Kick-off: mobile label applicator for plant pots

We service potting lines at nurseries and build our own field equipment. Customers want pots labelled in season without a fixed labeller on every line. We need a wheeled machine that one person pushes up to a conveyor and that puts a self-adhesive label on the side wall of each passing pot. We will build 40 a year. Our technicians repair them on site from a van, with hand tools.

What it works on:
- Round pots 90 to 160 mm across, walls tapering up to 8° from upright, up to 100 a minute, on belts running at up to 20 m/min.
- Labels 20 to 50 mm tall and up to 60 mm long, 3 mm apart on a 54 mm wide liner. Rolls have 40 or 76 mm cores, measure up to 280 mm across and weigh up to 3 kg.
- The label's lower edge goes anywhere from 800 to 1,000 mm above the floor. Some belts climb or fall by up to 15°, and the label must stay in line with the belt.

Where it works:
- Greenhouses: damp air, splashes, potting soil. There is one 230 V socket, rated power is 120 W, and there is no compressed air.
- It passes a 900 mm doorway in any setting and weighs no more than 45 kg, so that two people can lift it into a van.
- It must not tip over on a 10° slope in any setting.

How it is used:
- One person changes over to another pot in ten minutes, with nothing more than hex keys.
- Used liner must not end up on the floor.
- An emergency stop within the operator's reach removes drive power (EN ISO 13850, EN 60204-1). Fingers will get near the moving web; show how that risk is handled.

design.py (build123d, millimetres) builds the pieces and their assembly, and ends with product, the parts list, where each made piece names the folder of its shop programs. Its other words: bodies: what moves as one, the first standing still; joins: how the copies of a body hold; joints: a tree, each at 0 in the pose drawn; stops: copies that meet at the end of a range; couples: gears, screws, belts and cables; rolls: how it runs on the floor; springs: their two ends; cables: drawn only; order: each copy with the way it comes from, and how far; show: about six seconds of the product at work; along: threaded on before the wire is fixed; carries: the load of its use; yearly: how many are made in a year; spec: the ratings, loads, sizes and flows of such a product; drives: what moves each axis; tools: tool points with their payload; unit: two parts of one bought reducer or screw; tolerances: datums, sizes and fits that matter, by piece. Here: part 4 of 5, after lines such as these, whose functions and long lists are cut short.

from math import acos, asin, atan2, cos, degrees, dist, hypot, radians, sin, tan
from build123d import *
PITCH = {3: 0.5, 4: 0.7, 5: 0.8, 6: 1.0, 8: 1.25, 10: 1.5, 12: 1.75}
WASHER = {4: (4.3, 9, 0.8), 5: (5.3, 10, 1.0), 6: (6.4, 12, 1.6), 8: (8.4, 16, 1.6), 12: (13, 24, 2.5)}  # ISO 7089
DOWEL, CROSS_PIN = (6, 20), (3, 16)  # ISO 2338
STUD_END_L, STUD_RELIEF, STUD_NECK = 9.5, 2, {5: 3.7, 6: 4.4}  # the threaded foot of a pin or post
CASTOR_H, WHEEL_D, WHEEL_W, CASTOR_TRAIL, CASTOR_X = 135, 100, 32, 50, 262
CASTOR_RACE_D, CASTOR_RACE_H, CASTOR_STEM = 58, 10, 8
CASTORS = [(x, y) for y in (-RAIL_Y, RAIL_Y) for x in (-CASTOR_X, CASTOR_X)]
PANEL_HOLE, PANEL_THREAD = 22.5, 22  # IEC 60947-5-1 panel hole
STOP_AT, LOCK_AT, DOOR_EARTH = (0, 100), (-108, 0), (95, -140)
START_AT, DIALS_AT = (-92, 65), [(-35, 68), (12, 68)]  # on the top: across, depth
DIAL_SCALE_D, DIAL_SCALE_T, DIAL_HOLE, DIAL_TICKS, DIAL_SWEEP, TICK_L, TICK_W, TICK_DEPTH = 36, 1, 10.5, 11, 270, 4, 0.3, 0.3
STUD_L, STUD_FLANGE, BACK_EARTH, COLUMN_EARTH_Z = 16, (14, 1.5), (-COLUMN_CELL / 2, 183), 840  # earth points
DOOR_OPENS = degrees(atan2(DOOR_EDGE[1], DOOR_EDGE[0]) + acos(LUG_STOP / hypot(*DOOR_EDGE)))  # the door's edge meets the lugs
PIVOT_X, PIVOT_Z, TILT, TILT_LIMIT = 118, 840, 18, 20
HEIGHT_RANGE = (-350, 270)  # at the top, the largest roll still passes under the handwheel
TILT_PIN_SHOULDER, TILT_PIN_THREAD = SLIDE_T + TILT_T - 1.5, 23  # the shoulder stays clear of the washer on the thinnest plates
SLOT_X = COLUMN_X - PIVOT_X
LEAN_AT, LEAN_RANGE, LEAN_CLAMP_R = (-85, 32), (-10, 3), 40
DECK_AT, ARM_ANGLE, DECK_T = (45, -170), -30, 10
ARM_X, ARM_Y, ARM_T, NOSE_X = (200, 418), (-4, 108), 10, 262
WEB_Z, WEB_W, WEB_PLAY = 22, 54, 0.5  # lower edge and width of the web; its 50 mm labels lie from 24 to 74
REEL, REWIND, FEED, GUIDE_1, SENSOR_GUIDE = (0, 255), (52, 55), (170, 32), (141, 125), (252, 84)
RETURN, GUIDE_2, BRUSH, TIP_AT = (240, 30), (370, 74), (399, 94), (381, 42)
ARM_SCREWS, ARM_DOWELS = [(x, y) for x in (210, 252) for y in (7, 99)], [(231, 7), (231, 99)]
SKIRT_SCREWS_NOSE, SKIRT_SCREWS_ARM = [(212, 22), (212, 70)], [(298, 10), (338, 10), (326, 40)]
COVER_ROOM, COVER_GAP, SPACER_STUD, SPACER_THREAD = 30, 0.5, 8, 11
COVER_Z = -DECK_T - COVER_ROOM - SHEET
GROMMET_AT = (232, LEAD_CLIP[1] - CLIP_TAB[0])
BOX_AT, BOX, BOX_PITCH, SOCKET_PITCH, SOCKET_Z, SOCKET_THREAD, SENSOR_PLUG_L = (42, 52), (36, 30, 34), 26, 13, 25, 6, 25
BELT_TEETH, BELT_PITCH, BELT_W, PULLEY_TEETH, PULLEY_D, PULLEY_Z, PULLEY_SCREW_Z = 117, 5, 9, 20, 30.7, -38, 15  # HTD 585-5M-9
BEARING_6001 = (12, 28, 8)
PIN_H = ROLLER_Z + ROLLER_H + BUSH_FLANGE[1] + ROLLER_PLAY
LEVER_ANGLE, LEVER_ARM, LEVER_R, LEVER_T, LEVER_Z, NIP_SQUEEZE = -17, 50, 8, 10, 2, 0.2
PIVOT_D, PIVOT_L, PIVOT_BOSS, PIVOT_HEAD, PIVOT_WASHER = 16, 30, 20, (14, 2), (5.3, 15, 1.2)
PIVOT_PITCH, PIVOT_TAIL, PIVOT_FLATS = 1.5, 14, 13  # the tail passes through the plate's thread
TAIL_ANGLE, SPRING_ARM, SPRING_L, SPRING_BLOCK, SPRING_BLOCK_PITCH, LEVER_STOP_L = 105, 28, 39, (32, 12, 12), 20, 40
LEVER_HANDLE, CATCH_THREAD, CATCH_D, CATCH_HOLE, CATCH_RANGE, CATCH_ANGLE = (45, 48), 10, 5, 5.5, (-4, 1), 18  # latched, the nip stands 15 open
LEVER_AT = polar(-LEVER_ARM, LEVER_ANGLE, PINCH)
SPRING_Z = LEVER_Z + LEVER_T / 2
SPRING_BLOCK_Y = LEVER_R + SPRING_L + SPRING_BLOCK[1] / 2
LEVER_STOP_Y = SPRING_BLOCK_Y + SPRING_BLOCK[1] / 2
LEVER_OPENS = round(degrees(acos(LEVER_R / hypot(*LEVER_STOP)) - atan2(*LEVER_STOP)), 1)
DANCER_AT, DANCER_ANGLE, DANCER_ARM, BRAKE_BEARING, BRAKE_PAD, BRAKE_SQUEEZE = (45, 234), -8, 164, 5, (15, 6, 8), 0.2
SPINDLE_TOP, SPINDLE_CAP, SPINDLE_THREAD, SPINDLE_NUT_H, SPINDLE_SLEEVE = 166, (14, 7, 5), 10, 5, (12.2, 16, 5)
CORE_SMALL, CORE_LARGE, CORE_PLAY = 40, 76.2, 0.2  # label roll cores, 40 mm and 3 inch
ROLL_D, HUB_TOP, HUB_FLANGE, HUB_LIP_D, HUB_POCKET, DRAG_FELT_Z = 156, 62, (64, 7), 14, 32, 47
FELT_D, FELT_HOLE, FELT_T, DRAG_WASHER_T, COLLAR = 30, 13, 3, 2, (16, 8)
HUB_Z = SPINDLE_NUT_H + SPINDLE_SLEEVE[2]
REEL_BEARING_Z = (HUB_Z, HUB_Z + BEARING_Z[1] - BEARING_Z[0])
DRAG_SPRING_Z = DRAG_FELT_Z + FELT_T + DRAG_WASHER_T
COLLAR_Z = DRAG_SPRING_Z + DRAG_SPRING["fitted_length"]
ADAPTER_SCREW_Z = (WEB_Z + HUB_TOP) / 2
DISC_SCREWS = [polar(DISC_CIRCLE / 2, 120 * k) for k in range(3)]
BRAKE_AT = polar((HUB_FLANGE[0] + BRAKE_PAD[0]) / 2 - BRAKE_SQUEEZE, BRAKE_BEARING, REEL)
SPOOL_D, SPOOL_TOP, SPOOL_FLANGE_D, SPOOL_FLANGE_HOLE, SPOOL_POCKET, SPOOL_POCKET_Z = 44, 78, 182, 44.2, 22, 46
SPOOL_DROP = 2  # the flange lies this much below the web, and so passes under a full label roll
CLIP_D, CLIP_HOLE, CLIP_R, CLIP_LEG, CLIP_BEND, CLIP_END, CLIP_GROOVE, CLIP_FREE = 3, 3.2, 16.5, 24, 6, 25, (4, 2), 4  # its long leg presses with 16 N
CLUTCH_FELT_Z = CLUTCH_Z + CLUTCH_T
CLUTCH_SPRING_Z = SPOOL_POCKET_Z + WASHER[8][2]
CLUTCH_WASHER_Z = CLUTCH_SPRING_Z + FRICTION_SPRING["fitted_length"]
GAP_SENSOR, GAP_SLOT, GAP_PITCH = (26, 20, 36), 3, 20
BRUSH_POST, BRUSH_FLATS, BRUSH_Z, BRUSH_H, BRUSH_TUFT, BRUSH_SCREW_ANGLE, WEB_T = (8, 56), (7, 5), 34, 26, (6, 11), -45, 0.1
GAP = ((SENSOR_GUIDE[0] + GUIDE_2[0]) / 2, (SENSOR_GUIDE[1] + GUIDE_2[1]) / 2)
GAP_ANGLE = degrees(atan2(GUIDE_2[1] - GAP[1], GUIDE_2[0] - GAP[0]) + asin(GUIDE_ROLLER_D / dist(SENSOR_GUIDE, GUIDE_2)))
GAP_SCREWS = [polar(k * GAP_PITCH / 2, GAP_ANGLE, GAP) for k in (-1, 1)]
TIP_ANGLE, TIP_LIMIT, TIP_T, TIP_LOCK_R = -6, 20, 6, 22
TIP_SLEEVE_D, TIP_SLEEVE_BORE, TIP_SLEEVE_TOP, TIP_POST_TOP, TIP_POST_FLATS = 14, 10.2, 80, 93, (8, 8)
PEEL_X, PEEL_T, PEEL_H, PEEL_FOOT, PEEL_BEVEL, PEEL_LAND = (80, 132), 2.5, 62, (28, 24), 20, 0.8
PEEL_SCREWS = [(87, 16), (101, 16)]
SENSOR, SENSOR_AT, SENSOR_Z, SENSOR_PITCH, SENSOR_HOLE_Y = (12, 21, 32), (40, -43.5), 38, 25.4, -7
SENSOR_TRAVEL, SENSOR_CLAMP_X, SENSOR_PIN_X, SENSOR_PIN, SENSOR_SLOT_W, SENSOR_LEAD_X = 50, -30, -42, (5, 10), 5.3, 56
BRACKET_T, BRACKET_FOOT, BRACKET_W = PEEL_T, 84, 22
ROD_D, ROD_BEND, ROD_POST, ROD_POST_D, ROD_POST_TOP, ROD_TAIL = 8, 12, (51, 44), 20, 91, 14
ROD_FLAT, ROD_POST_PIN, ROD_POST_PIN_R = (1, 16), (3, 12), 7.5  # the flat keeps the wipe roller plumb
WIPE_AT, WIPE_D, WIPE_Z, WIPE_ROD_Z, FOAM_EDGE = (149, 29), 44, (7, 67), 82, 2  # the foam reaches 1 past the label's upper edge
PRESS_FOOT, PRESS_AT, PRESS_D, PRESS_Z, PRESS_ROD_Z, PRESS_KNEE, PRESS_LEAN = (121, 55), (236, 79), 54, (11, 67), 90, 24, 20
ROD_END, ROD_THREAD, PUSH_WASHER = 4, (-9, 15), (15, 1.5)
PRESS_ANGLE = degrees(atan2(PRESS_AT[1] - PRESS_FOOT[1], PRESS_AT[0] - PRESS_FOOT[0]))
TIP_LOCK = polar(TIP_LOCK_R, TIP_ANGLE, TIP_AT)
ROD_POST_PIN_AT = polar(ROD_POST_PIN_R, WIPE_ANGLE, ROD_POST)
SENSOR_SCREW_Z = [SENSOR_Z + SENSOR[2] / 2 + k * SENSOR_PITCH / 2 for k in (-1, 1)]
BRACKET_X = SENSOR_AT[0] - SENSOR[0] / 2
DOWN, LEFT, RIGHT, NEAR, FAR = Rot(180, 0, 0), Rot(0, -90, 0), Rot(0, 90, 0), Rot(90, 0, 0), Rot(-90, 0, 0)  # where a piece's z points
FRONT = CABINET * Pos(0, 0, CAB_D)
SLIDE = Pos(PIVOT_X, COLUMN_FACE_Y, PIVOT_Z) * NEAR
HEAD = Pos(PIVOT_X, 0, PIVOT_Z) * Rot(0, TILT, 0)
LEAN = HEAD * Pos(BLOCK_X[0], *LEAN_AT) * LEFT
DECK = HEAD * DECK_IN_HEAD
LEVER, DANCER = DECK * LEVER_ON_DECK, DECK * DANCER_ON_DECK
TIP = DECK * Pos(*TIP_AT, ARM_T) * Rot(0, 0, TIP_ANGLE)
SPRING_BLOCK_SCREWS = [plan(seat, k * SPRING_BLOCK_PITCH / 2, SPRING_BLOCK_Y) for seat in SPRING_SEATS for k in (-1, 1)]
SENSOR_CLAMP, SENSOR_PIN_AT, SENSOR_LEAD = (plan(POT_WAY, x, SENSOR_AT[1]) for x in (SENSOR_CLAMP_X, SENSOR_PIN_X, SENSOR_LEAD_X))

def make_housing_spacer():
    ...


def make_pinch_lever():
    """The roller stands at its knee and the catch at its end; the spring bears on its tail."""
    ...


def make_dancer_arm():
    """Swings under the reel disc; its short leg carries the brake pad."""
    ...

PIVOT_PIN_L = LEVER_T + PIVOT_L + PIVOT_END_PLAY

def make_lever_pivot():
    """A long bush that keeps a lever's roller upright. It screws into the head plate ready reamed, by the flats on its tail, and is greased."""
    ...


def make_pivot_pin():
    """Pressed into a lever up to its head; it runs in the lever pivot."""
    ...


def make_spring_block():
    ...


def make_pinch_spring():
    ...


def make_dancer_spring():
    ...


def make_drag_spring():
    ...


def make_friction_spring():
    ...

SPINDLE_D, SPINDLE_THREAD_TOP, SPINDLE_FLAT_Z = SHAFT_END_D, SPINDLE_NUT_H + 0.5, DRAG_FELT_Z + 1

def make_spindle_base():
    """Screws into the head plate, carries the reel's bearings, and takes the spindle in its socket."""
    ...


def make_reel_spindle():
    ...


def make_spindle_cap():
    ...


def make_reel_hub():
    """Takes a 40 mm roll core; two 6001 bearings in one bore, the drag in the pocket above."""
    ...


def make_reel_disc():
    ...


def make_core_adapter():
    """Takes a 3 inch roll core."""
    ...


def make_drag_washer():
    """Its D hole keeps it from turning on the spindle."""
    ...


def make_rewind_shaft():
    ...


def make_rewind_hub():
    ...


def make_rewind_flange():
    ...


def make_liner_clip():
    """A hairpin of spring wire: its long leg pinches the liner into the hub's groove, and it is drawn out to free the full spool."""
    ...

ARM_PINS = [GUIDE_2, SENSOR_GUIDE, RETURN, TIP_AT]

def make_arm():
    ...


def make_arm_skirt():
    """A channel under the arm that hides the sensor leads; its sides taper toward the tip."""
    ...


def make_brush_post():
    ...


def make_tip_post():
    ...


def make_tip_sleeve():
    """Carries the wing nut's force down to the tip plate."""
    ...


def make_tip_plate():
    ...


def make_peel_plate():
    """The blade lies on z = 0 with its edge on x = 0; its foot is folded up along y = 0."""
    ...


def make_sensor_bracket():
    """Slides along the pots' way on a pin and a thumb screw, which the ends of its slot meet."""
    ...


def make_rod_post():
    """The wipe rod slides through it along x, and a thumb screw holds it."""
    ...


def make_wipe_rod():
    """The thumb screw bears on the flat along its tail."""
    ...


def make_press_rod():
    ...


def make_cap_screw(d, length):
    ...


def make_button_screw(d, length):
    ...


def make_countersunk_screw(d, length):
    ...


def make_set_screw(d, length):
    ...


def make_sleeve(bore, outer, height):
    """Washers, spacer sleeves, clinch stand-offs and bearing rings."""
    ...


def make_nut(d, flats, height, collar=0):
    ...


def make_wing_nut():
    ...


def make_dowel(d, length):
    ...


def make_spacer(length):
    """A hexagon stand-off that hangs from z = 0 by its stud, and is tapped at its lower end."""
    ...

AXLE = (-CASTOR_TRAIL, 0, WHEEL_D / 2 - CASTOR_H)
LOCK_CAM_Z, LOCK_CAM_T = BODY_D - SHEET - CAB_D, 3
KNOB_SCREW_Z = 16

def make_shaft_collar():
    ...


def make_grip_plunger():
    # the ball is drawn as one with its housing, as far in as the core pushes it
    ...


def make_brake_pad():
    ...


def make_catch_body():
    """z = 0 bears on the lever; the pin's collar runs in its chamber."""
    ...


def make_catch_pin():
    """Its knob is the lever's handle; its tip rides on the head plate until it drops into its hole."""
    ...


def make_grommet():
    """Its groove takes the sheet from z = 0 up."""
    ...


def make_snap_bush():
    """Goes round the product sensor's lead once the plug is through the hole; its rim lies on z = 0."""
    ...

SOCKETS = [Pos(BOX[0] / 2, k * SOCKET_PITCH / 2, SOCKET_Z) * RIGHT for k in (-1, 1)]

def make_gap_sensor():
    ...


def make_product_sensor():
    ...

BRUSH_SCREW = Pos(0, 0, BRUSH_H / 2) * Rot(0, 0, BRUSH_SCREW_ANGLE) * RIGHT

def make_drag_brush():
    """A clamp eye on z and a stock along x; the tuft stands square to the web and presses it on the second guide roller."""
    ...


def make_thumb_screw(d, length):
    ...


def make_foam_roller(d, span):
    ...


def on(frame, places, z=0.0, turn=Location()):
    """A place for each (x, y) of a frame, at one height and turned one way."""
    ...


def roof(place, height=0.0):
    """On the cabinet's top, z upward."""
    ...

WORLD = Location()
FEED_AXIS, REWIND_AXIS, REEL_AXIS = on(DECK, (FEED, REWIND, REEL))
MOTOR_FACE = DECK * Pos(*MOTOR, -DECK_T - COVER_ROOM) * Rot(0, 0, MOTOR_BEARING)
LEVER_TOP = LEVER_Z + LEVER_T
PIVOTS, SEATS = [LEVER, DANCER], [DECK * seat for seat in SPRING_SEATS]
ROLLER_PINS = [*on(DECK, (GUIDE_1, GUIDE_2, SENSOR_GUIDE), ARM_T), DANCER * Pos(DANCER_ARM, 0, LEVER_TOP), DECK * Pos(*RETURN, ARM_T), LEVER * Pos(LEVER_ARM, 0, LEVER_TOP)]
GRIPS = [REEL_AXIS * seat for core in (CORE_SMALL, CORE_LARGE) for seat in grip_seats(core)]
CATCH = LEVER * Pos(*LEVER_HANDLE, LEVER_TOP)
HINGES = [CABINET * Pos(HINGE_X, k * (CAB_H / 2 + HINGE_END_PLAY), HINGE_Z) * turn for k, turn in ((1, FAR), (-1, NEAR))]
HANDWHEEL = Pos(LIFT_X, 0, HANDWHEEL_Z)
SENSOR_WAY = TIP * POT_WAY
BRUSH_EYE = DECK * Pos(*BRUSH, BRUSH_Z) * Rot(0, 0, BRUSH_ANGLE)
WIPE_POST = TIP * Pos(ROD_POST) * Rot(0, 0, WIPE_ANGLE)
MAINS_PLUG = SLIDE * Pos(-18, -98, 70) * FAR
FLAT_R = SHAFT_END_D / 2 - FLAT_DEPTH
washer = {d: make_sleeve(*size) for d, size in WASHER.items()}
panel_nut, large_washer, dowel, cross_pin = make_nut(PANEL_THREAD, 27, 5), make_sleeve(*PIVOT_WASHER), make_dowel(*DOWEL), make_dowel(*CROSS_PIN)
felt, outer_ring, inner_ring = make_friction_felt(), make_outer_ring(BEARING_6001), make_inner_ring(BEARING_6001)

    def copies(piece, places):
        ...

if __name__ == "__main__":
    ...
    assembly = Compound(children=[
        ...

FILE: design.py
        *copies(make_button_screw(6, 12), [place * Pos(0, 0, PIN_H + WASHER[6][2]) for place in ROLLER_PINS]),  # Roller screw
        *copies(make_lever_pivot(), PIVOTS),  # Lever pivot
        *copies(make_pivot_pin(), [place * Pos(0, 0, LEVER_TOP) * DOWN for place in PIVOTS]),  # Pivot pin
        *copies(large_washer, [place * Pos(0, 0, LEVER_TOP - PIVOT_PIN_L) * DOWN for place in PIVOTS]),  # Pivot washer
        *copies(make_button_screw(5, 10), [place * Pos(0, 0, LEVER_TOP - PIVOT_PIN_L - PIVOT_WASHER[2]) * DOWN for place in PIVOTS]),  # Pivot screw
        LEVER * Pos(0, 0, LEVER_Z) * make_pinch_lever(),  # Pinch lever-1
        CATCH * make_catch_body(),  # Catch body-1
        CATCH * make_catch_pin(),  # Catch pin-1
        DANCER * Pos(0, 0, LEVER_Z) * make_dancer_arm(),  # Dancer arm-1
        DECK * Pos(*BRAKE_AT, LEVER_TOP) * make_brake_pad(),  # Brake pad-1
        *copies(make_spring_block(), [seat * Pos(0, SPRING_BLOCK_Y) for seat in SEATS]),  # Spring block
        *copies(make_button_screw(4, 20), on(DECK, SPRING_BLOCK_SCREWS, SPRING_BLOCK[2])),  # Spring block screw
        *copies(make_button_screw(6, LEVER_STOP_L), [seat * Pos(0, LEVER_STOP_Y, SPRING_Z) * FAR for seat in SEATS]),  # Lever stop screw
        SEATS[0] * Pos(0, LEVER_R, SPRING_Z) * FAR * make_pinch_spring(),  # Pinch spring-1
        SEATS[1] * Pos(0, LEVER_R, SPRING_Z) * FAR * make_dancer_spring(),  # Dancer spring-1

        REEL_AXIS * make_spindle_base(),  # Spindle base-1
        REEL_AXIS * make_reel_spindle(),  # Reel spindle-1
        REEL_AXIS * make_nut(SPINDLE_THREAD, 16, SPINDLE_NUT_H),  # Spindle nut-1
        REEL_AXIS * Pos(0, 0, SPINDLE_NUT_H) * make_sleeve(*SPINDLE_SLEEVE),  # Spindle sleeve-1
        *copies(outer_ring, [REEL_AXIS * Pos(0, 0, z) for z in REEL_BEARING_Z]),  # Reel bearing outer
        *copies(inner_ring, [REEL_AXIS * Pos(0, 0, z) for z in REEL_BEARING_Z]),  # Reel bearing inner
        REEL_AXIS * Pos(0, 0, HUB_Z + BEARING_6001[2]) * make_housing_spacer(),  # Housing spacer-1
        REEL_AXIS * make_reel_hub(),  # Reel hub-1
        REEL_AXIS * Pos(0, 0, WEB_Z) * make_reel_disc(),  # Reel disc-1
        *copies(make_countersunk_screw(3, 10), on(REEL_AXIS, DISC_SCREWS, WEB_Z) + on(REWIND_AXIS, DISC_SCREWS, WEB_Z - SPOOL_DROP)),  # Disc screw
        REEL_AXIS * make_core_adapter(),  # Core adapter-1
        *copies(make_grip_plunger(), GRIPS),  # Grip plunger
        REEL_AXIS * Pos((CORE_SMALL - CORE_PLAY) / 2 + 16, 0, ADAPTER_SCREW_Z) * RIGHT * make_set_screw(6, 16),  # Adapter set screw-1
        REEL_AXIS * Pos(0, 0, WEB_Z) * make_sleeve(CORE_LARGE, ROLL_D, WEB_W),  # Label roll-1
        *copies(felt, [REEL_AXIS * Pos(0, 0, DRAG_FELT_Z), REWIND_AXIS * Pos(0, 0, CLUTCH_FELT_Z)]),  # Friction felt
        REEL_AXIS * Pos(0, 0, DRAG_FELT_Z + FELT_T) * make_drag_washer(),  # Drag washer-1
        REEL_AXIS * Pos(0, 0, DRAG_SPRING_Z) * make_drag_spring(),  # Drag spring-1
        REEL_AXIS * Pos(0, 0, COLLAR_Z) * make_shaft_collar(),  # Drag collar-1
        REEL_AXIS * Pos(FLAT_R + 6, 0, COLLAR_Z + COLLAR[1] / 2) * RIGHT * make_set_screw(4, 6),  # Collar set screw-1
        REEL_AXIS * Pos(0, 0, SPINDLE_TOP) * make_spindle_cap(),  # Spindle cap-1

        REWIND_AXIS * make_rewind_shaft(),  # Rewind shaft-1
        REWIND_AXIS * make_rewind_hub(),  # Rewind hub-1
        REWIND_AXIS * Pos(0, 0, WEB_Z - SPOOL_DROP) * make_rewind_flange(),  # Rewind flange-1
        *copies(washer[8], [REWIND_AXIS * Pos(0, 0, z) for z in (SPOOL_POCKET_Z, CLUTCH_WASHER_Z)]),  # Clutch washer
        REWIND_AXIS * Pos(0, 0, CLUTCH_SPRING_Z) * make_friction_spring(),  # Friction spring-1
        REWIND_AXIS * Pos(0, 0, CLUTCH_WASHER_Z + WASHER[8][2]) * make_nut(8, 13, 6.8, 2.4),  # Clutch nut-1
        REWIND_AXIS * make_liner_clip(),  # Liner clip-1

        DECK * make_arm(),  # Arm-1
        *copies(make_button_screw(6, 20), on(DECK, ARM_SCREWS, ARM_T)),  # Arm screw
        *copies(dowel, on(DECK, ARM_DOWELS, -DOWEL[1] / 2)),  # Arm dowel
        DECK * Pos(0, 0, COVER_Z + DECK_T) * make_arm_skirt(),  # Arm skirt-1
        DECK * Pos(*GROMMET_AT, COVER_Z + DECK_T) * make_grommet(),  # Grommet-1
        *copies(make_spacer(COVER_ROOM - DECK_T), on(DECK, SKIRT_SCREWS_NOSE, -DECK_T)),  # Short spacer
        *copies(make_cap_screw(4, 10), on(DECK, SKIRT_SCREWS_NOSE + SKIRT_SCREWS_ARM, COVER_Z + DECK_T, DOWN)),  # Skirt screw
        DECK * Pos(*GAP, ARM_T) * Rot(0, 0, GAP_ANGLE) * make_gap_sensor(),  # Gap sensor-1
        *copies(make_cap_screw(3, 16), on(DECK, GAP_SCREWS, 0, DOWN)),  # Gap sensor screw
        DECK * Pos(*BRUSH, ARM_T) * make_brush_post(),  # Brush post-1
        BRUSH_EYE * make_drag_brush(),  # Drag brush-1

        BRUSH_EYE * BRUSH_SCREW * Pos(0, 0, BRUSH_POST[0] / 2 + 10) * make_thumb_screw(4, 10),  # Thumb screw-1

        TIP * make_tip_post(),  # Tip post-1
        DECK * Pos(*TIP_LOCK, ARM_T + TIP_T) * washer[6],  # Tip lock washer-1
        DECK * Pos(*TIP_LOCK, ARM_T + TIP_T + WASHER[6][2]) * make_button_screw(6, 16),  # Tip lock screw-1
        TIP * make_tip_plate(),  # Tip plate-1
        TIP * Pos(0, 0, TIP_T) * make_tip_sleeve(),  # Tip sleeve-1
        TIP * Pos(0, 0, TIP_SLEEVE_TOP) * washer[6],  # Tip washer-1
        TIP * Pos(0, 0, TIP_SLEEVE_TOP + WASHER[6][2]) * make_wing_nut(),  # Tip wing nut-1
        TIP * Location(Plane((PEEL_X[1], 0, TIP_T), x_dir=(-1, 0, 0), z_dir=(0, 1, 0))) * make_peel_plate(),  # Peel plate-1
        *copies(make_button_screw(4, 8), on(TIP, PEEL_SCREWS, TIP_T + PEEL_T)),  # Tip screw
        SENSOR_WAY * Pos(0, 0, TIP_T) * make_sensor_bracket(),  # Sensor bracket-1
        TIP * Pos(*SENSOR_PIN_AT, 0.5) * make_dowel(*SENSOR_PIN),  # Sensor pin-1
        TIP * Pos(*SENSOR_CLAMP, TIP_T + BRACKET_T) * make_thumb_screw(5, 8),  # Sensor thumb screw-1
        TIP * Pos(*SENSOR_LEAD, TIP_T) * make_snap_bush(),  # Snap bush-1
        SENSOR_WAY * Pos(*SENSOR_AT, SENSOR_Z) * make_product_sensor(),  # Product sensor-1
        *copies(make_button_screw(3, 10), [SENSOR_WAY * Pos(BRACKET_X - BRACKET_T, SENSOR_AT[1] + SENSOR_HOLE_Y, z) * LEFT for z in SENSOR_SCREW_Z]),  # Product sensor screw
        TIP * Pos(*ROD_POST_PIN_AT, 0.5) * make_dowel(*ROD_POST_PIN),  # Rod post pin-1
        WIPE_POST * make_rod_post(),  # Rod post-1
        WIPE_POST * DOWN * make_countersunk_screw(5, 16),  # Rod post screw-1
        WIPE_POST * make_wipe_rod(),  # Wipe rod-1
        WIPE_POST * Pos(0, ROD_FLAT[0] - ROD_D / 2 - 10, WIPE_ROD_Z) * NEAR * make_thumb_screw(5, 10),  # Rod thumb screw-1
        TIP * Pos(PRESS_FOOT) * Rot(0, 0, PRESS_ANGLE) * make_press_rod(),  # Press rod-1
        *copies(make_nut(ROD_D, 13, 6.8), [TIP * Pos(*PRESS_FOOT, TIP_T), TIP * Pos(PRESS_FOOT) * DOWN]),  # Press rod nut
        TIP * Pos(*WIPE_AT, WIPE_Z[0]) * make_foam_roller(WIPE_D, WIPE_Z),  # Wipe roller-1
        TIP * Pos(*PRESS_AT, PRESS_Z[0]) * make_foam_roller(PRESS_D, PRESS_Z),  # Press roller-1
        *copies(make_sleeve(ROD_D - 0.1, *PUSH_WASHER), [TIP * Pos(*at, z) for at, span in ((WIPE_AT, WIPE_Z), (PRESS_AT, PRESS_Z)) for z in (span[1] + 0.5, span[0] - PUSH_WASHER[1])]),  # Push-on washer
    ])


# ---------------------------------------------------------------- the product
def point(frame, x=0.0, y=0.0, z=0.0):
    return [round(v, 3) for v in (frame * Pos(x, y, z)).position]


def way(frame, x, y, z):
    return [round(v, 6) for v in (frame * Pos(x, y, z)).position - frame.position]


def named(piece, *numbers):
    """Copies by number; one number n alone means 1 to n."""
    return [f"{piece}-{k}" for k in (range(1, numbers[0] + 1) if len(numbers) == 1 else numbers)]


def each(*pieces):
    """The first copy of each piece."""
    return [f"{piece}-1" for piece in pieces]


def made(name, material, finish, **more):
    return {name: {"folder": name.lower().replace(" ", "_").replace("-", ""), "material": material, "finish": finish, **more}}


def bought(what, *names, **more):
    return {name: {"bought": what, **more} for name in names}


def standard(what, *names):
    """Stainless fasteners, for the damp of a greenhouse."""
    return bought(what, *names, finish="stainless steel")


def thread(male, d, z0, z1, pitch=None, x=0.0, y=0.0):
    return {"male": male, "d": d, "pitch": pitch or PITCH[d], "from": [x, y, z0], "to": [x, y, z1]}


def cross_thread(d, start, end):
    return {"male": False, "d": d, "pitch": PITCH[d], "from": list(start), "to": list(end)}


def thread_in(frame, d, z0, z1, pitch=None):
    """A tapped hole along a frame's z axis."""
    return {"male": False, "d": d, "pitch": pitch or PITCH[d], "from": point(frame, 0, 0, z0), "to": point(frame, 0, 0, z1)}


def hinge(name, on_body, frame, **more):
    return {"name": name, "type": "hinge", "on": on_body, "moves": name, "at": point(frame), "axis": way(frame, 0, 0, 1), **more}


def slide(name, on_body, frame, **more):
    return {**hinge(name, on_body, frame, **more), "type": "slide"}


def put(copies, direction, travel=60):
    return {"put": [copies] if isinstance(copies, str) else copies, "from": direction, "travel": travel}


def group(name, first, *steps):
    return {"group": name, "steps": [{"put": [first]}, *steps]}


def bearing(name, k):
    return [f"{name} outer-{k}", f"{name} inner-{k}"]


ALUMINIUM, PROFILE, SHEET_ALUMINIUM, STAINLESS, TURNED_STAINLESS = "aluminium 6061-T6", "aluminium 6063-T6", "aluminium 5052-H32", "stainless steel 304", "stainless steel 303"
ACETAL, BRASS, STEEL = "acetal (POM)", "brass C360", "steel DC01"
GREY, WHITE, BLACK = "#c8ccc9 paint", "white plastic", "black plastic"
UP, UNDER, OUT, IN = [0, 0, 1], [0, 0, -1], [-1, 0, 0], [1, 0, 0]
TOP, BELOW, HEAD_BACK = way(DECK, 0, 0, 1), way(DECK, 0, 0, -1), [0, 1, 0]
ALONG, BACKWARD = way(HEAD, 1, 0, 0), way(HEAD, -1, 0, 0)
ROLLERS = {"first guide roller": "Guide roller-1", "second guide roller": "Guide roller-2", "sensor guide roller": "Guide roller-3", "dancer roller": "Guide roller-4",
           "return roller": "Return roller-1", "pinch roller": "Pinch roller-1"}
RINGS = {1: [1], 2: [2], 3: [3, 5], 4: [4, 6]}  # by roller
CASTOR = "swivel castor 100 mm with total brake, sealed races, M8 stem"
MOTOR_NAME = "stepper motor NEMA 23, 57 x 112, 2.4 N m, 4 A, IP65 terminal cap"
LOCK = "quarter-turn wing lock, 90 degree stops, with panel and shaft seals"
DIAL = "potentiometer 10k linear, 6 mm shaft, 270 degree stops, with panel and shaft seals"
LEAD_SCREW = "lead screw Tr 12 x 3, stainless, 813 long, ends turned to 8 and cross-drilled, with round bronze nut 22 x 20"
CATCH_NAME = "sprung index plunger M10 x 1, pin 5, with knob"
STUD = {d: [thread(True, d, -STUD_RELIEF, -STUD_END_L)] for d in STUD_NECK}
PANEL_FEMALE = [thread(False, PANEL_THREAD, 0, 13, 1.5)]

pieces = {
    **made("Base plate", ALUMINIUM, "aluminium"), **made("Base rail", PROFILE, "aluminium"), **made("Column", PROFILE, "aluminium"),
    **made("Cabinet post", PROFILE, "aluminium"), **made("Tie plate", SHEET_ALUMINIUM, "aluminium"), **made("Cabinet carrier", ALUMINIUM, "aluminium"),
    **made("Cabinet shell", STEEL, GREY), **made("Cabinet top", STEEL, GREY), **made("Cabinet bottom", STEEL, GREY), **made("Door", STEEL, GREY),
    **made("Handle doubler", "mild steel S235", GREY), **made("Hinge lug", "mild steel S235", GREY), **made("Hinge bush", BRASS, "nickel"), **made("Door gasket", "foam", "black rubber"),
    **made("Type plate", SHEET_ALUMINIUM, "aluminium"), **made("Dial scale", SHEET_ALUMINIUM, "aluminium"),
    **made("Mounting plate", "galvanised steel DX51D", "zinc steel"), **made("Controller board", "FR4", "green plastic"),
    **made("Slide plate", ALUMINIUM, "aluminium"), **made("Guide bar", BRASS, "brass"), **made("Tilt plate", ALUMINIUM, "aluminium"), **made("Tilt block", ALUMINIUM, "black anodised aluminium"),
    **made("Lift block", ALUMINIUM, "aluminium"), **made("Top plate", ALUMINIUM, "aluminium"), **made("Foot bracket", SHEET_ALUMINIUM, "aluminium"), **made("Lean bracket", ALUMINIUM, "aluminium"),
    **made("Tilt pin", TURNED_STAINLESS, "stainless steel", threads=[thread(True, 12, TILT_PIN_SHOULDER + 2.5, TILT_PIN_SHOULDER + TILT_PIN_THREAD)]),
    **made("Head plate", ALUMINIUM, "aluminium", threads=[thread(False, SPINDLE_THREAD, 0, -DECK_T, None, *REEL), thread(False, 6, 0, -DECK_T, None, *GUIDE_1),
                                                          *[thread(False, PIVOT_D, 0, -DECK_T, PIVOT_PITCH, *at) for at in (LEVER_AT, DANCER_AT)]]),
    **made("Bearing housing", ALUMINIUM, "aluminium"), **made("Housing spacer", ALUMINIUM, "aluminium"),
    **made("Feed shaft", TURNED_STAINLESS, "stainless steel"), **made("Flinger", STAINLESS, "stainless steel"), **made("Feed roller core", ALUMINIUM, "aluminium"),
    **made("Feed roller sleeve", "rubber EPDM", "#f2f2ee rubber"),
    **made("Feed pulley", ALUMINIUM, "aluminium"), **made("Rewind pulley", ALUMINIUM, "aluminium"), **made("Motor stand-off", ALUMINIUM, "aluminium"),
    **made("Belt cover", SHEET_ALUMINIUM, "aluminium"), **made("Roller pin", TURNED_STAINLESS, "stainless steel", threads=STUD[6]), **made("Long roller pin", TURNED_STAINLESS, "stainless steel", threads=STUD[6]),
    **made("Guide roller", ALUMINIUM, "aluminium"), **made("Return roller", ALUMINIUM, "aluminium"), **made("Pinch roller", ALUMINIUM, "aluminium"),
    **made("Guide ring", ACETAL, WHITE), **made("Lever pivot", BRASS, "brass", threads=[thread(True, PIVOT_D, -STUD_RELIEF, -DECK_T, PIVOT_PITCH)]), **made("Pivot pin", TURNED_STAINLESS, "stainless steel"), **made("Spring block", ALUMINIUM, "aluminium"),
    **made("Pinch lever", ALUMINIUM, "aluminium", threads=[thread(False, 6, 0, LEVER_T, None, LEVER_ARM), thread(False, CATCH_THREAD, 0, LEVER_T, 1, *LEVER_HANDLE)]),
    **made("Dancer arm", ALUMINIUM, "aluminium", threads=[thread(False, 6, 0, LEVER_T, None, DANCER_ARM)]),
    **made("Pinch spring", "spring steel", "zinc steel"), **made("Dancer spring", "spring steel", "zinc steel"), **made("Drag spring", "spring steel", "zinc steel"), **made("Friction spring", "spring steel", "zinc steel"),
    **made("Friction felt", "felt", "grey felt"),
    **made("Reel spindle", TURNED_STAINLESS, "stainless steel"), **made("Spindle base", TURNED_STAINLESS, "stainless steel", threads=[thread(True, SPINDLE_THREAD, -DECK_T, SPINDLE_THREAD_TOP)]),
    **made("Spindle cap", ACETAL, BLACK), **made("Reel hub", ACETAL, WHITE), **made("Reel disc", ACETAL, "#d5d8d2 plastic"),
    **made("Core adapter", ACETAL, WHITE), **made("Drag washer", STAINLESS, "stainless steel"),
    **made("Rewind shaft", TURNED_STAINLESS, "stainless steel"), **made("Rewind hub", ACETAL, WHITE), **made("Rewind flange", ACETAL, WHITE),
    **made("Liner clip", "stainless spring steel 301", "stainless steel"), **made("Arm skirt", SHEET_ALUMINIUM, "aluminium"),
    **made("Arm", ALUMINIUM, "aluminium", threads=[thread(False, 5, 0, ARM_T, None, *BRUSH), *[thread(False, 6, 0, ARM_T, None, *at) for at in ARM_PINS]]),
    **made("Brush post", TURNED_STAINLESS, "stainless steel", threads=STUD[5]), **made("Tip post", TURNED_STAINLESS, "stainless steel", threads=STUD[6]), **made("Tip sleeve", TURNED_STAINLESS, "stainless steel"),
    **made("Tip plate", ALUMINIUM, "aluminium"), **made("Peel plate", STAINLESS, "stainless steel"), **made("Sensor bracket", STAINLESS, "stainless steel"),
    **made("Rod post", ALUMINIUM, "aluminium"), **made("Wipe rod", STAINLESS, "stainless steel"), **made("Press rod", STAINLESS, "stainless steel", threads=[thread(True, ROD_D, *ROD_THREAD)]),

    # Set screws, and the screws, pins and posts in the head and tip that no setting loosens, go in with medium thread lock (none in acetal or in the sensors).
    # The handle's feet, its screws and the panel screws are bedded in sealant, as their holes pass through the cabinet's skin.
    **standard("ISO4762 M12x35", "Column screw"), **standard("ISO4762 M8x30", "Post screw"), **standard("ISO4762 M8x25", "Tilt screw", "Lean screw"), **standard("ISO4762 M8x14", "Base screw"),
    **standard("ISO4762 M6x16", "Handle screw"), **standard("ISO4762 M5x14", "Motor screw"),
    **standard("ISO4017 M5x20", "Tension screw"),  # an open spanner reaches them under the reel disc
    **standard("ISO4762 M4x10", "Cover screw", "Skirt screw"), **standard("ISO4762 M3x16", "Sensor box screw", "Gap sensor screw"),
    **standard("ISO7380 M8x20", "Tie post screw"), **standard("ISO7380 M8x16", "Tie column screw", "Foot screw"), **standard("ISO7380 M8x12", "Cabinet screw", "Earth screw"),
    **standard("ISO7380 M6x25", "Lift block screw"), **standard("ISO7380 M6x20", "Guide screw", "Head plate screw", "Arm screw"),
    **standard("ISO7380 M6x12", "Panel screw", "Roller screw"), **standard("ISO7380 M5x10", "Lock cam screw", "Pivot screw", "Feed roller screw"), **standard("ISO7380 M4x20", "Spring block screw"),
    **standard("ISO7380 M4x10", "Hinge screw"), **standard("ISO7380 M4x8", "Driver screw", "Tip screw"),
    **standard("ISO7380 M4x6", "DIN rail screw"), **standard("ISO7380 M3x10", "Board screw", "Product sensor screw"),
    **standard("ISO7380 M6x16", "Tip lock screw"), **standard("ISO7380 M6x40", "Lever stop screw"),
    **standard("ISO10642 M12x30", "Top plate screw"), **standard("ISO10642 M8x16", "Carrier screw"), **standard("ISO10642 M5x16", "Rod post screw"),
    **standard("ISO10642 M4x10", "Housing screw"), **standard("ISO10642 M3x10", "Disc screw"),
    **standard("ISO4026 M8x12", "Height stop screw"), **standard("ISO4026 M6x16", "Adapter set screw"),
    **standard("ISO4026 M4x6", "Toothed pulley set screw", "Collar set screw"), **standard("ISO4026 M3x10", "Round pulley set screw"),
    **standard("ISO2338 6x20", "Tilt dowel", "Head plate dowel", "Arm dowel"), **standard("ISO2338 5x10", "Sensor pin"), **standard("ISO2338 3x16", "Feed pin", "Handwheel pin"),
    **standard("ISO2338 3x12", "Rod post pin"), **bought("RIVET 2.5x2.3", "Type plate rivet", finish="aluminium"),
    **standard("ISO7089 M12", "Tilt washer"), **standard("ISO7089 M8", "Knob washer", "Lever washer", "Lean washer", "Clutch washer"),
    **bought("disc spring DIN 2093 A 25, 25 x 12.2 x 1.5", "Disc spring", material="stainless steel", finish="stainless steel"),  # 2.05 high when free; drawn flat
    **bought("sealing washer 8.4 x 16 with bonded EPDM", "Cabinet washer", material="stainless steel", finish="stainless steel"),
    **bought("toothed contact washer M8", "Contact washer", material="stainless steel", finish="stainless steel"),  # its teeth cut through the anodising; drawn plain
    **standard("ISO7089 M6", "Earth washer", "Roller washer", "Tip washer", "Tip lock washer"), **bought("large washer ISO 7093, 5.3 x 15 x 1.2", "Pivot washer", "Feed roller washer", material="stainless steel", finish="stainless steel"), **standard("ISO7089 M5", "Tension washer"),
    **standard("ISO7040 M12", "Tilt nut"), **standard("ISO7040 M8", "Clutch nut"), **standard("ISO4035 M10", "Spindle nut"), **standard("ISO4032 M8", "Press rod nut"), **standard("ISO4032 M6", "Earth nut"),
    **standard("ISO4035 M10x0.75", "Dial nut"), **standard("DIN315 M6", "Tip wing nut"),
    **bought("STANDOFF M6x12", "Panel stand-off"), **bought("STANDOFF M3x10", "Board stand-off"),
    **bought("CLINCH M4", "Panel clinch nut"), **bought("CLINCH M3", "Sensor box nut"),
    **bought("BEARING 6001", "Shaft bearing outer", "Shaft bearing inner", "Reel bearing outer", "Reel bearing inner"),  # sealed, 2RS

    **bought("T-slot nut groove 8 M8", "Base slot nut", "Castor slot nut", "Carrier slot nut", material="steel", finish="zinc steel", threads=[thread(False, 8, -0.5, -8)]),
    **bought("T-slot nut groove 10 M8", "Tie slot nut", "Foot slot nut", "Earth slot nut", "Clamp slot nut", "Height stop", material="steel", finish="zinc steel", threads=[thread(False, 8, -0.5, -11)]),
    **bought("earthing weld stud M6 x 16 with a 14 mm flange", "Earth stud", material="steel", finish="copper", threads=[thread(True, 6, STUD_FLANGE[1], STUD_L)]),
    **bought("profile end cap 30 x 60", "Rail cap", material="PA6-GF30", finish="grey plastic"),
    **bought(LEAD_SCREW, "Lead screw", material="stainless steel", finish="stainless steel", grams=560), **bought(LEAD_SCREW, "Lift nut", material="bronze", finish="bronze", grams=48),
    **bought("handwheel 100 with fold-away handle, bore 8, cross-drilled", "Handwheel", material="PA6-GF30", finish=BLACK, grams=110),
    **bought("flanged polymer plain bush 8 x 10 x 6", "Lift bush", material="PA6", finish="dark grey plastic"),
    **bought(CASTOR, "Castor head", material="steel", finish="zinc steel", grams=120, threads=[thread(True, 8, 0, CASTOR_STEM)]),
    **bought(CASTOR, "Castor fork", material="steel", finish="zinc steel", grams=380), **bought(CASTOR, "Castor wheel", material="rubber", finish="#2a2a28 rubber", grams=260),
    **bought("star knob 50 with stud M8 x 25", "Height knob", material="PA6-GF30", finish=BLACK, grams=45, threads=[thread(True, 8, 0, -25)]),
    **bought("adjustable clamp lever 78 with stud M8 x 25", "Tilt clamp lever", material="zinc", finish="black paint", grams=95, threads=[thread(True, 8, 0, -25)]),
    **bought("bridge handle, holes 117 apart", "Handle", material="PA6-GF30", finish=BLACK, grams=75),
    **bought("emergency stop button 22 mm, latching, mushroom 40, with panel seal", "Emergency stop button", material="PA6", finish="#d8352c plastic", grams=35, threads=[thread(True, PANEL_THREAD, 0, -12, 1.5)]),
    **bought("emergency stop legend disc 90, self-adhesive", "Stop legend", material="PC", finish="#c9a818 plastic"),
    **bought("start push button 22 mm, flush, with panel seal", "Start button", material="PA6", finish="#a9aca9 plastic", grams=20, threads=[thread(True, PANEL_THREAD, 0, -12, 1.5)]),
    **bought("switch contact block 2 NC, positive opening, 24 V 6 A with holder", "Stop contact block", material="PA6 V0", finish=BLACK, grams=30, threads=PANEL_FEMALE),
    **bought("switch contact block 1 NO 24 V 6 A with holder", "Start contact block", material="PA6 V0", finish=BLACK, grams=30, threads=PANEL_FEMALE),
    **bought("panel buzzer 24 V 20 mA, with panel seal", "Buzzer", material="ABS", finish="#9a9d98 plastic", grams=25, threads=[thread(True, PANEL_THREAD, 0, -28, 1.5)]),
    **bought("panel nut M22 x 1.5", "Buzzer nut", "Lock nut", material="PA6", finish=BLACK, threads=[thread(False, PANEL_THREAD, 0, 5, 1.5)]),
    **bought(LOCK, "Lock body", material="zinc", finish="black paint", threads=[thread(True, PANEL_THREAD, 0, -18, 1.5)]),
    **bought(LOCK, "Lock wing", material="zinc", finish="black paint", threads=[thread(False, 5, LOCK_CAM_Z - LOCK_CAM_T + 0.3, LOCK_CAM_Z + 10)]),
    **bought("lock cam 33 mm with ramps, square 8", "Lock cam", material="steel", finish="zinc steel"),
    **bought(DIAL, "Potentiometer", material="steel", finish="steel", grams=18, threads=[thread(True, 10, 0, 9, 0.75)]),
    **bought(DIAL, "Potentiometer shaft", material="steel", finish="steel"), **standard("ISO4026 M3x6", "Knob set screw"),
    **bought("pointer knob 23 with a brass bush, for a 6 mm shaft", "Dial knob", material="ABS", finish="#23232b plastic", threads=[cross_thread(3, (9.8, 0, KNOB_SCREW_Z), (2.6, 0, KNOB_SCREW_Z))]),
    **bought("cable gland M16", "Mains gland", material="PA6", finish="grey plastic", threads=[thread(True, 16, 0, -10, 1.5)]),
    **bought("cable gland M20", "Trunk gland", material="PA6", finish=BLACK, threads=[thread(True, 20, 0, -10, 1.5)]),
    **bought("gland lock nut M16 x 1.5", "Mains gland nut", material="PA6", finish="grey plastic", threads=[thread(False, 16, 0, 5, 1.5)]),
    **bought("gland lock nut M20 x 1.5", "Trunk gland nut", material="PA6", finish=BLACK, threads=[thread(False, 20, 0, 5, 1.5)]),
    **bought("mains plug CEE 7/7 250 V 16 A, moulded on its lead", "Mains plug", material="PVC", finish="dark grey plastic", grams=45),
    **bought("DIN rail 35 x 7.5, 200 long", "DIN rail", material="steel", finish="zinc steel"),
    **bought("DIN rail power supply 100-240 V AC to 24 V DC 5 A 120 W", "Power supply", material="aluminium", finish="aluminium", grams=600),
    **bought("two-pole circuit breaker 230 V C 6 A", "Circuit breaker", material="PA6 V0", finish=WHITE, grams=120),
    **bought("two-channel safety relay 24 V with force-guided contacts and monitored start, 2 outputs 6 A", "Stop relay", material="PA6 V0", finish="#e0c020 plastic", grams=180),
    **bought("inrush limiter 24 V 8 A, NTC 2.5 ohm, in a DIN rail housing", "Inrush limiter", material="PA6 V0", finish="grey plastic", grams=25),
    **bought("three-pole DIN rail terminal block L N PE 4 mm2 400 V", "Mains terminal", material="PA6 V0", finish="grey plastic", grams=30),
    **bought("DIN rail terminal block 4 mm2", "Terminal", material="PA6 V0", finish="grey plastic", grams=10),
    **bought("stepper driver 20-50 V 4.2 A", "Stepper driver", material="aluminium", finish="black paint", grams=280),
    **bought(MOTOR_NAME, "Stepper motor", material="steel", finish="black paint", grams=1350), **bought(MOTOR_NAME, "Stepper rotor", material="steel", finish="steel", grams=450),
    **bought("timing pulley HTD 5M, 20 teeth, 9 wide, bore 8", "Toothed pulley", material="aluminium", finish="aluminium", threads=[cross_thread(4, (11, 0, PULLEY_SCREW_Z), (3.4, 0, PULLEY_SCREW_Z))]),
    **bought("timing belt HTD 585-5M-9", "Toothed belt", material="rubber CR", finish="black rubber"),
    **bought("round polyurethane belt 4 mm, 330 long, fitted with 8% stretch", "Round belt", material="TPU", finish="#3f9a55 rubber"),
    **bought("flanged polymer plain bush 10 x 12 x 10", "Roller bush", material="PA6", finish="dark grey plastic"),
    **{name: {"bought": f"hexagon stand-off M4 x {length}, male-female", "material": "stainless steel", "finish": "stainless steel",
              "threads": [thread(True, 4, 0, SPACER_STUD), thread(False, 4, -length, SPACER_THREAD - length)]} for name, length in (("Long spacer", COVER_ROOM), ("Short spacer", COVER_ROOM - DECK_T))},
    **bought("spacer sleeve 16 x 12.2 x 8", "Shaft spacer", material="stainless steel", finish="stainless steel"),
    **bought("press-in ball plunger 8 x 9, 18 to 31 N", "Grip plunger", material="stainless steel", finish="stainless steel", grams=2),
    **bought("rubber buffer 15 x 6 with stud M4", "Brake pad", material="rubber NBR", finish="black rubber", grams=3, threads=[thread(True, 4, 0, -BRAKE_PAD[2])]),
    **bought(CATCH_NAME, "Catch body", material="stainless steel", finish="stainless steel", threads=[thread(True, CATCH_THREAD, 0, -LEVER_T, 1)]),
    **bought(CATCH_NAME, "Catch pin", material="stainless steel", finish=BLACK, grams=10),
    **bought("spacer sleeve 16 x 12.2 x 5", "Spindle sleeve", material="stainless steel", finish="stainless steel"),
    **bought("shaft collar DIN 705, 8 mm", "Drag collar", material="stainless steel", finish="stainless steel", threads=[cross_thread(4, (COLLAR[0] / 2, 0, COLLAR[1] / 2), (3.4, 0, COLLAR[1] / 2))]),
    **bought("slit cable grommet for a 16 mm hole, bore 9", "Grommet", material="rubber EPDM", finish="black rubber"),
    **bought("slit cable bush for a 12 mm hole, bore 8", "Snap bush", material="PA6", finish=BLACK),
    **bought("sensor junction box 24 V with two M8 sockets", "Sensor box", material="PA6", finish=BLACK, grams=60, threads=[thread_in(socket, 8, 0, -SOCKET_THREAD - 1, 1) for socket in SOCKETS]),
    **bought("keyed M8 sensor plug, 3 pins, moulded on its lead", "Sensor plug", material="PVC", finish=BLACK, grams=6, threads=[thread(True, 8, 0, -SOCKET_THREAD, 1)]),
    **bought("rubber-lined cable clip 8, DIN 3016", "Lead clip", material="stainless steel", finish="stainless steel", grams=4),
    **bought("label gap fork sensor 24 V PNP", "Gap sensor", material="PA6", finish=BLACK, grams=40, threads=[thread(False, 3, 0, 8, None, k * GAP_PITCH / 2) for k in (-1, 1)]),
    **bought("photocell sensor 24 V PNP with background suppression", "Product sensor", material="ABS", finish=BLACK, grams=20,
             threads=[cross_thread(3, *[(k * SENSOR[0] / 2, SENSOR_HOLE_Y, z - SENSOR_Z) for k in (-1, 1)]) for z in SENSOR_SCREW_Z]),
    **bought("flat drag brush 26 mm with clamp eye 8 and a brass thread insert", "Drag brush", material="PA6", finish=BLACK, threads=[thread_in(BRUSH_SCREW, 4, 7.5, 3.5)]),
    **bought("knurled thumb screw M4 x 10", "Thumb screw", material="steel", finish=BLACK, grams=4, threads=[thread(True, 4, 0, -10)]),
    **bought("knurled thumb screw M5 x 10", "Rod thumb screw", material="steel", finish=BLACK, grams=7, threads=[thread(True, 5, 0, -10)]),
    **bought("knurled thumb screw M5 x 8", "Sensor thumb screw", material="steel", finish=BLACK, grams=7, threads=[thread(True, 5, 0, -8)]),
    **bought("foam roller 44 x 60 on an acetal core, bore 8", "Wipe roller", material="foam", finish="#25231f rubber", grams=18),
    **bought("foam roller 54 x 56 on an acetal core, bore 8", "Press roller", material="foam", finish="#dc4f1c rubber", grams=22),
    **bought("push-on retaining washer 8", "Push-on washer", material="stainless steel", finish="stainless steel", grams=0.5),
    **bought("roll of labels 50 mm on a 3 inch core", "Label roll", material="card", finish="#e6d3b0 plastic", grams=800, prop=True),
}

bodies = {
    "stand": ["Base plate-1"],
    **{f"castor {k}": [f"Castor fork-{k}"] for k in range(1, 5)},
    **{f"wheel {k}": [f"Castor wheel-{k}"] for k in range(1, 5)},
    "door": each("Door", "Door gasket", "Type plate", "Stop legend", "Emergency stop button", "Stop contact block", "Lock body", "Lock nut") + ["Earth stud-2", "Earth washer-2", "Earth nut-2"]
    + named("Type plate rivet", 4),
    "lock": each("Lock wing", "Lock cam", "Lock cam screw"),
    "speed dial": ["Potentiometer shaft-1", "Dial knob-1", "Knob set screw-1"],
    "length dial": ["Potentiometer shaft-2", "Dial knob-2", "Knob set screw-2"],
    "handwheel": each("Lead screw", "Handwheel", "Handwheel pin"),
    "slide": each("Slide plate", "Guide bar", "Clamp slot nut", "Knob washer", "Height knob", "Lift block", "Lift nut", "Tilt pin", "Tilt washer", "Tilt nut", "Lever washer", "Tilt clamp lever")
    + named("Guide screw", 2) + named("Lift block screw", 2) + named("Disc spring", 2),
    "plug": ["Mains plug-1"],
    "tilt mount": each("Tilt plate", "Tilt block", "Lean washer", "Lean screw") + ["Tilt pin-2", "Tilt washer-2", "Disc spring-3", "Tilt nut-2"] + named("Tilt screw", 2) + named("Tilt dowel", 2),
    "head": each("Lean bracket", "Head plate", "Round belt", "Stepper motor", "Toothed belt", "Belt cover", "Grommet", "Lead clip", "Sensor box", "Long roller pin", "Pinch spring", "Dancer spring",
                 "Spindle base", "Reel spindle", "Spindle nut", "Spindle sleeve", "Friction felt", "Drag washer", "Drag spring", "Drag collar", "Collar set screw",
                 "Spindle cap", "Arm", "Arm skirt", "Gap sensor", "Brush post", "Drag brush", "Thumb screw", "Tip post", "Tip lock washer", "Tip lock screw", "Tip sleeve", "Tip washer", "Tip wing nut")
    + named("Roller pin", 1, 2, 4) + named("Roller washer", 1, 2, 3, 5) + named("Roller screw", 1, 2, 3, 5)
    + [copy for piece, count in {"Head plate screw": 4, "Head plate dowel": 2, "Bearing housing": 2, "Housing screw": 6, "Shaft bearing outer": 4, "Motor stand-off": 4,
                                 "Motor screw": 4, "Tension washer": 4, "Tension screw": 4, "Long spacer": 7, "Cover screw": 4, "Sensor box nut": 2, "Sensor box screw": 2,
                                 "Lever pivot": 2, "Spring block": 2, "Spring block screw": 4, "Lever stop screw": 2, "Reel bearing inner": 2, "Arm screw": 4, "Arm dowel": 2,
                                 "Short spacer": 2, "Skirt screw": 5, "Gap sensor screw": 2, "Sensor plug": 2}.items() for copy in named(piece, count)],
    "feed": each("Feed shaft", "Shaft spacer", "Flinger", "Feed pin", "Feed roller core", "Feed roller sleeve", "Feed roller washer", "Feed roller screw", "Feed pulley", "Round pulley set screw",
                 "Toothed pulley", "Toothed pulley set screw") + named("Shaft bearing inner", 2),
    "rotor": ["Stepper rotor-1", "Toothed pulley-2", "Toothed pulley set screw-2"],
    "rewind": each("Rewind shaft", "Rewind pulley", "Friction spring", "Clutch nut") + ["Shaft spacer-2", "Round pulley set screw-2", "Friction felt-2"] + named("Shaft bearing inner", 3, 4) + named("Clutch washer", 2),
    "spool": each("Rewind hub", "Rewind flange") + named("Disc screw", 4, 5, 6),
    "liner clip": ["Liner clip-1"],
    "unwind": each("Reel hub", "Reel disc", "Housing spacer", "Core adapter", "Adapter set screw", "Label roll") + named("Grip plunger", 6) + named("Reel bearing outer", 2) + named("Disc screw", 3),
    "pinch lever": each("Pinch lever", "Pivot pin", "Pivot washer", "Pivot screw", "Catch body") + ["Roller pin-5", "Roller washer-6", "Roller screw-6"],
    "catch": ["Catch pin-1"],
    "dancer": each("Dancer arm", "Brake pad") + ["Pivot pin-2", "Pivot washer-2", "Pivot screw-2", "Roller pin-3", "Roller washer-4", "Roller screw-4"],
    **{body: [roller] + named("Roller bush", 2 * k - 1, 2 * k) + [f"Guide ring-{n}" for n in RINGS.get(k, [])] for k, (body, roller) in enumerate(ROLLERS.items(), 1)},
    "tip": each("Tip plate", "Peel plate", "Sensor pin", "Sensor thumb screw", "Snap bush", "Rod post", "Rod post pin", "Rod post screw", "Wipe rod", "Rod thumb screw", "Press rod")
    + named("Tip screw", 2) + named("Press rod nut", 2) + named("Push-on washer", 4),
    "sensor": each("Sensor bracket", "Product sensor") + named("Product sensor screw", 2),
    "wipe roller": ["Wipe roller-1"],
    "press roller": ["Press roller-1"],
}

joins = [
    *[[cap, f"Base rail-{k % 2 + 1}", "press"] for k, cap in enumerate(named("Rail cap", 4))],
    *[[part, "Cabinet shell-1", "weld"] for part in each("Cabinet top", "Cabinet bottom") + named("Hinge lug", 2)],  # TIG seams all round, which fill the bend reliefs too; ground flush
    ["Hinge lug-1", "Cabinet top-1", "weld"], ["Hinge lug-2", "Cabinet bottom-1", "weld"], ["Earth stud-3", "Cabinet shell-1", "weld"],
    *[[copy, host, "press"] for piece, count, host in (("Panel stand-off", 4, "Cabinet shell-1"), ("Board stand-off", 4, "Mounting plate-1"),
                                                        ("Panel clinch nut", 4, "Mounting plate-1"), ("Sensor box nut", 2, "Belt cover-1")) for copy in named(piece, count)],  # clinched
    ["Handle doubler-1", "Cabinet top-1", "weld"],  # stitch welds
    ["Earth stud-1", "Cabinet bottom-1", "weld"], ["Earth stud-2", "Door-1", "weld"], ["Door gasket-1", "Door-1", "glue"], ["Stop legend-1", "Door-1", "glue"],
    ["Type plate-1", "Door-1", "glue"],  # its adhesive seals the rivet holes
    *[[unit, "DIN rail-1", "snap"] for unit in each("Power supply", "Circuit breaker", "Stop relay", "Inrush limiter", "Mains terminal") + named("Terminal", 2)],
    ["Tilt pin-1", "Slide plate-1", "press"], ["Tilt pin-2", "Tilt block-1", "press"], ["Lift nut-1", "Lift block-1", "press"], ["Handwheel pin-1", "Lead screw-1", "press"],
    ["Lift bush-1", "Top plate-1", "press"], ["Lift bush-2", "Top plate-1", "press"], ["Lift bush-3", "Foot bracket-1", "press"],
    *[[copy, host, "press"] for piece, host in (("Tilt dowel", "Tilt block-1"), ("Head plate dowel", "Lean bracket-1"), ("Arm dowel", "Head plate-1")) for copy in named(piece, 2)],
    ["Pivot pin-1", "Pinch lever-1", "press"], ["Pivot pin-2", "Dancer arm-1", "press"], ["Feed pin-1", "Feed shaft-1", "press"], ["Sensor pin-1", "Tip plate-1", "press"], ["Rod post pin-1", "Tip plate-1", "press"],
    *[[f"Grip plunger-{k}", "Reel hub-1" if k < 4 else "Core adapter-1", "press"] for k in range(1, 7)],
    *[[f"Shaft bearing outer-{k}", f"Bearing housing-{(k + 1) // 2}", "glue"] for k in range(1, 5)],  # a slip fit, with medium retaining compound
    *[[f"Shaft bearing inner-{k}", "Feed shaft-1" if k < 3 else "Rewind shaft-1", "press"] for k in range(1, 5)],
    *[[ring, "Reel hub-1", "press"] for ring in named("Reel bearing outer", 2)],
    *[[part, "Spindle base-1", "glue"] for part in ["Reel spindle-1", *named("Reel bearing inner", 2)]],  # retaining compound
    ["Feed roller sleeve-1", "Feed roller core-1", "overmould"], ["Friction felt-1", "Drag washer-1", "glue"], ["Friction felt-2", "Rewind shaft-1", "glue"],
    *[[bush, roller, "press"] for k, roller in enumerate(ROLLERS.values()) for bush in named("Roller bush", 2 * k + 1, 2 * k + 2)],
    *[[f"Guide ring-{n}", f"Guide roller-{k}", "press"] for k, rings in RINGS.items() for n in rings],
    ["Spindle cap-1", "Reel spindle-1", "press"], ["Label roll-1", "Reel disc-1", "rests"], ["Snap bush-1", "Tip plate-1", "press"], ["Grommet-1", "Arm skirt-1", "snap"],
    *[[f"Push-on washer-{k}", "Wipe rod-1" if k < 3 else "Press rod-1", "press"] for k in range(1, 5)],
]

# Knob, lever, lean screw, wing nut, lock screw and thumb screw are slackened before height, tilt, lean, tip or sensor is moved; the lead screw
#   and the disc springs then still hold the head. They, and what is set once and clamped
#   (wipe rod, press rod, brush, drag collar, clutch nut, height stops, the motor in its slots), have no joints of their own
joints = [
    *[hinge(f"castor {k + 1}", "stand", place) for k, place in enumerate(on(WORLD, CASTORS, CASTOR_H))],
    *[hinge(f"wheel {k + 1}", f"castor {k + 1}", place) for k, place in enumerate(on(WORLD, CASTORS, CASTOR_H, Pos(AXLE) * FAR))],
    hinge("door", "stand", HINGES[0], range=[0, round(DOOR_OPENS, 1)], after={"lock": 90}, holds_by=["Lock cam-1", "Cabinet shell-1"]),
    hinge("lock", "door", FRONT * Pos(LOCK_AT), range=[0, 90], holds_by=["Lock wing-1", "Lock body-1"]),
    *[hinge(name, "stand", roof(place), range=[-DIAL_SWEEP / 2, DIAL_SWEEP / 2], holds_by=[f"Potentiometer shaft-{k + 1}", f"Potentiometer-{k + 1}"])
      for k, (name, place) in enumerate(zip(("speed dial", "length dial"), DIALS_AT))],
    {"name": "height", "type": "slide", "on": "stand", "moves": "slide", "at": point(SLIDE, SLOT_X), "axis": UP, "range": list(HEIGHT_RANGE), "holds_by": ["Clamp slot nut-1", "Column-1"]},
    hinge("plug", "slide", MAINS_PLUG * Pos(0, 0, 50) * NEAR, range=[-10, 10], slack=True),  # it dangles freely on its lead
    hinge("handwheel", "stand", HANDWHEEL),
    {**hinge("tilt mount", "slide", SLIDE * DOWN, range=[-TILT_LIMIT - TILT, TILT_LIMIT - TILT], holds_by=["Lever washer-1", "Tilt plate-1"]), "name": "tilt"},
    {**hinge("head", "tilt mount", LEAN * DOWN, range=list(LEAN_RANGE), holds_by=["Lean washer-1", "Lean bracket-1"]), "name": "lean"},
    hinge("unwind", "head", REEL_AXIS * Pos(0, 0, WEB_Z), holds_by=["Friction felt-1", "Reel hub-1"]),
    hinge("feed", "head", FEED_AXIS),
    hinge("rotor", "head", MOTOR_FACE),
    hinge("rewind", "head", REWIND_AXIS),
    hinge("spool", "rewind", REWIND_AXIS * Pos(0, 0, SPOOL_POCKET_Z), holds_by=["Friction felt-2", "Rewind hub-1"]),
    slide("liner clip", "spool", REWIND_AXIS * Pos(-CLIP_R, 0, SPOOL_TOP), range=[0, SPOOL_TOP - CLIP_END + CLIP_D], comes_out=True, holds_by=["Liner clip-1", "Rewind hub-1"]),
    hinge("pinch lever", "head", LEVER * Pos(0, 0, SPRING_Z), range=[0, LEVER_OPENS]),
    slide("catch", "pinch lever", CATCH, range=list(CATCH_RANGE), after={"pinch lever": CATCH_ANGLE}, holds_by=["Catch pin-1", "Catch body-1"]),
    hinge("dancer", "head", DANCER * Pos(0, 0, SPRING_Z), range=[-LEVER_OPENS, 0]),
    *[hinge(name, {"pinch roller": "pinch lever", "dancer roller": "dancer"}.get(name, "head"), place * Pos(0, 0, PIN_H / 2)) for name, place in zip(ROLLERS, ROLLER_PINS)],
    hinge("tip", "head", TIP, range=[-TIP_LIMIT, TIP_LIMIT], holds_by=["Tip lock washer-1", "Tip plate-1"]),
    slide("sensor", "tip", SENSOR_WAY * Pos(SENSOR_CLAMP_X, SENSOR_AT[1], TIP_T) * RIGHT, range=[-SENSOR_TRAVEL, 0], holds_by=["Sensor thumb screw-1", "Sensor bracket-1"]),
    hinge("wipe roller", "tip", TIP * Pos(*WIPE_AT, sum(WIPE_Z) / 2)),
    hinge("press roller", "tip", TIP * Pos(*PRESS_AT, sum(PRESS_Z) / 2)),
]
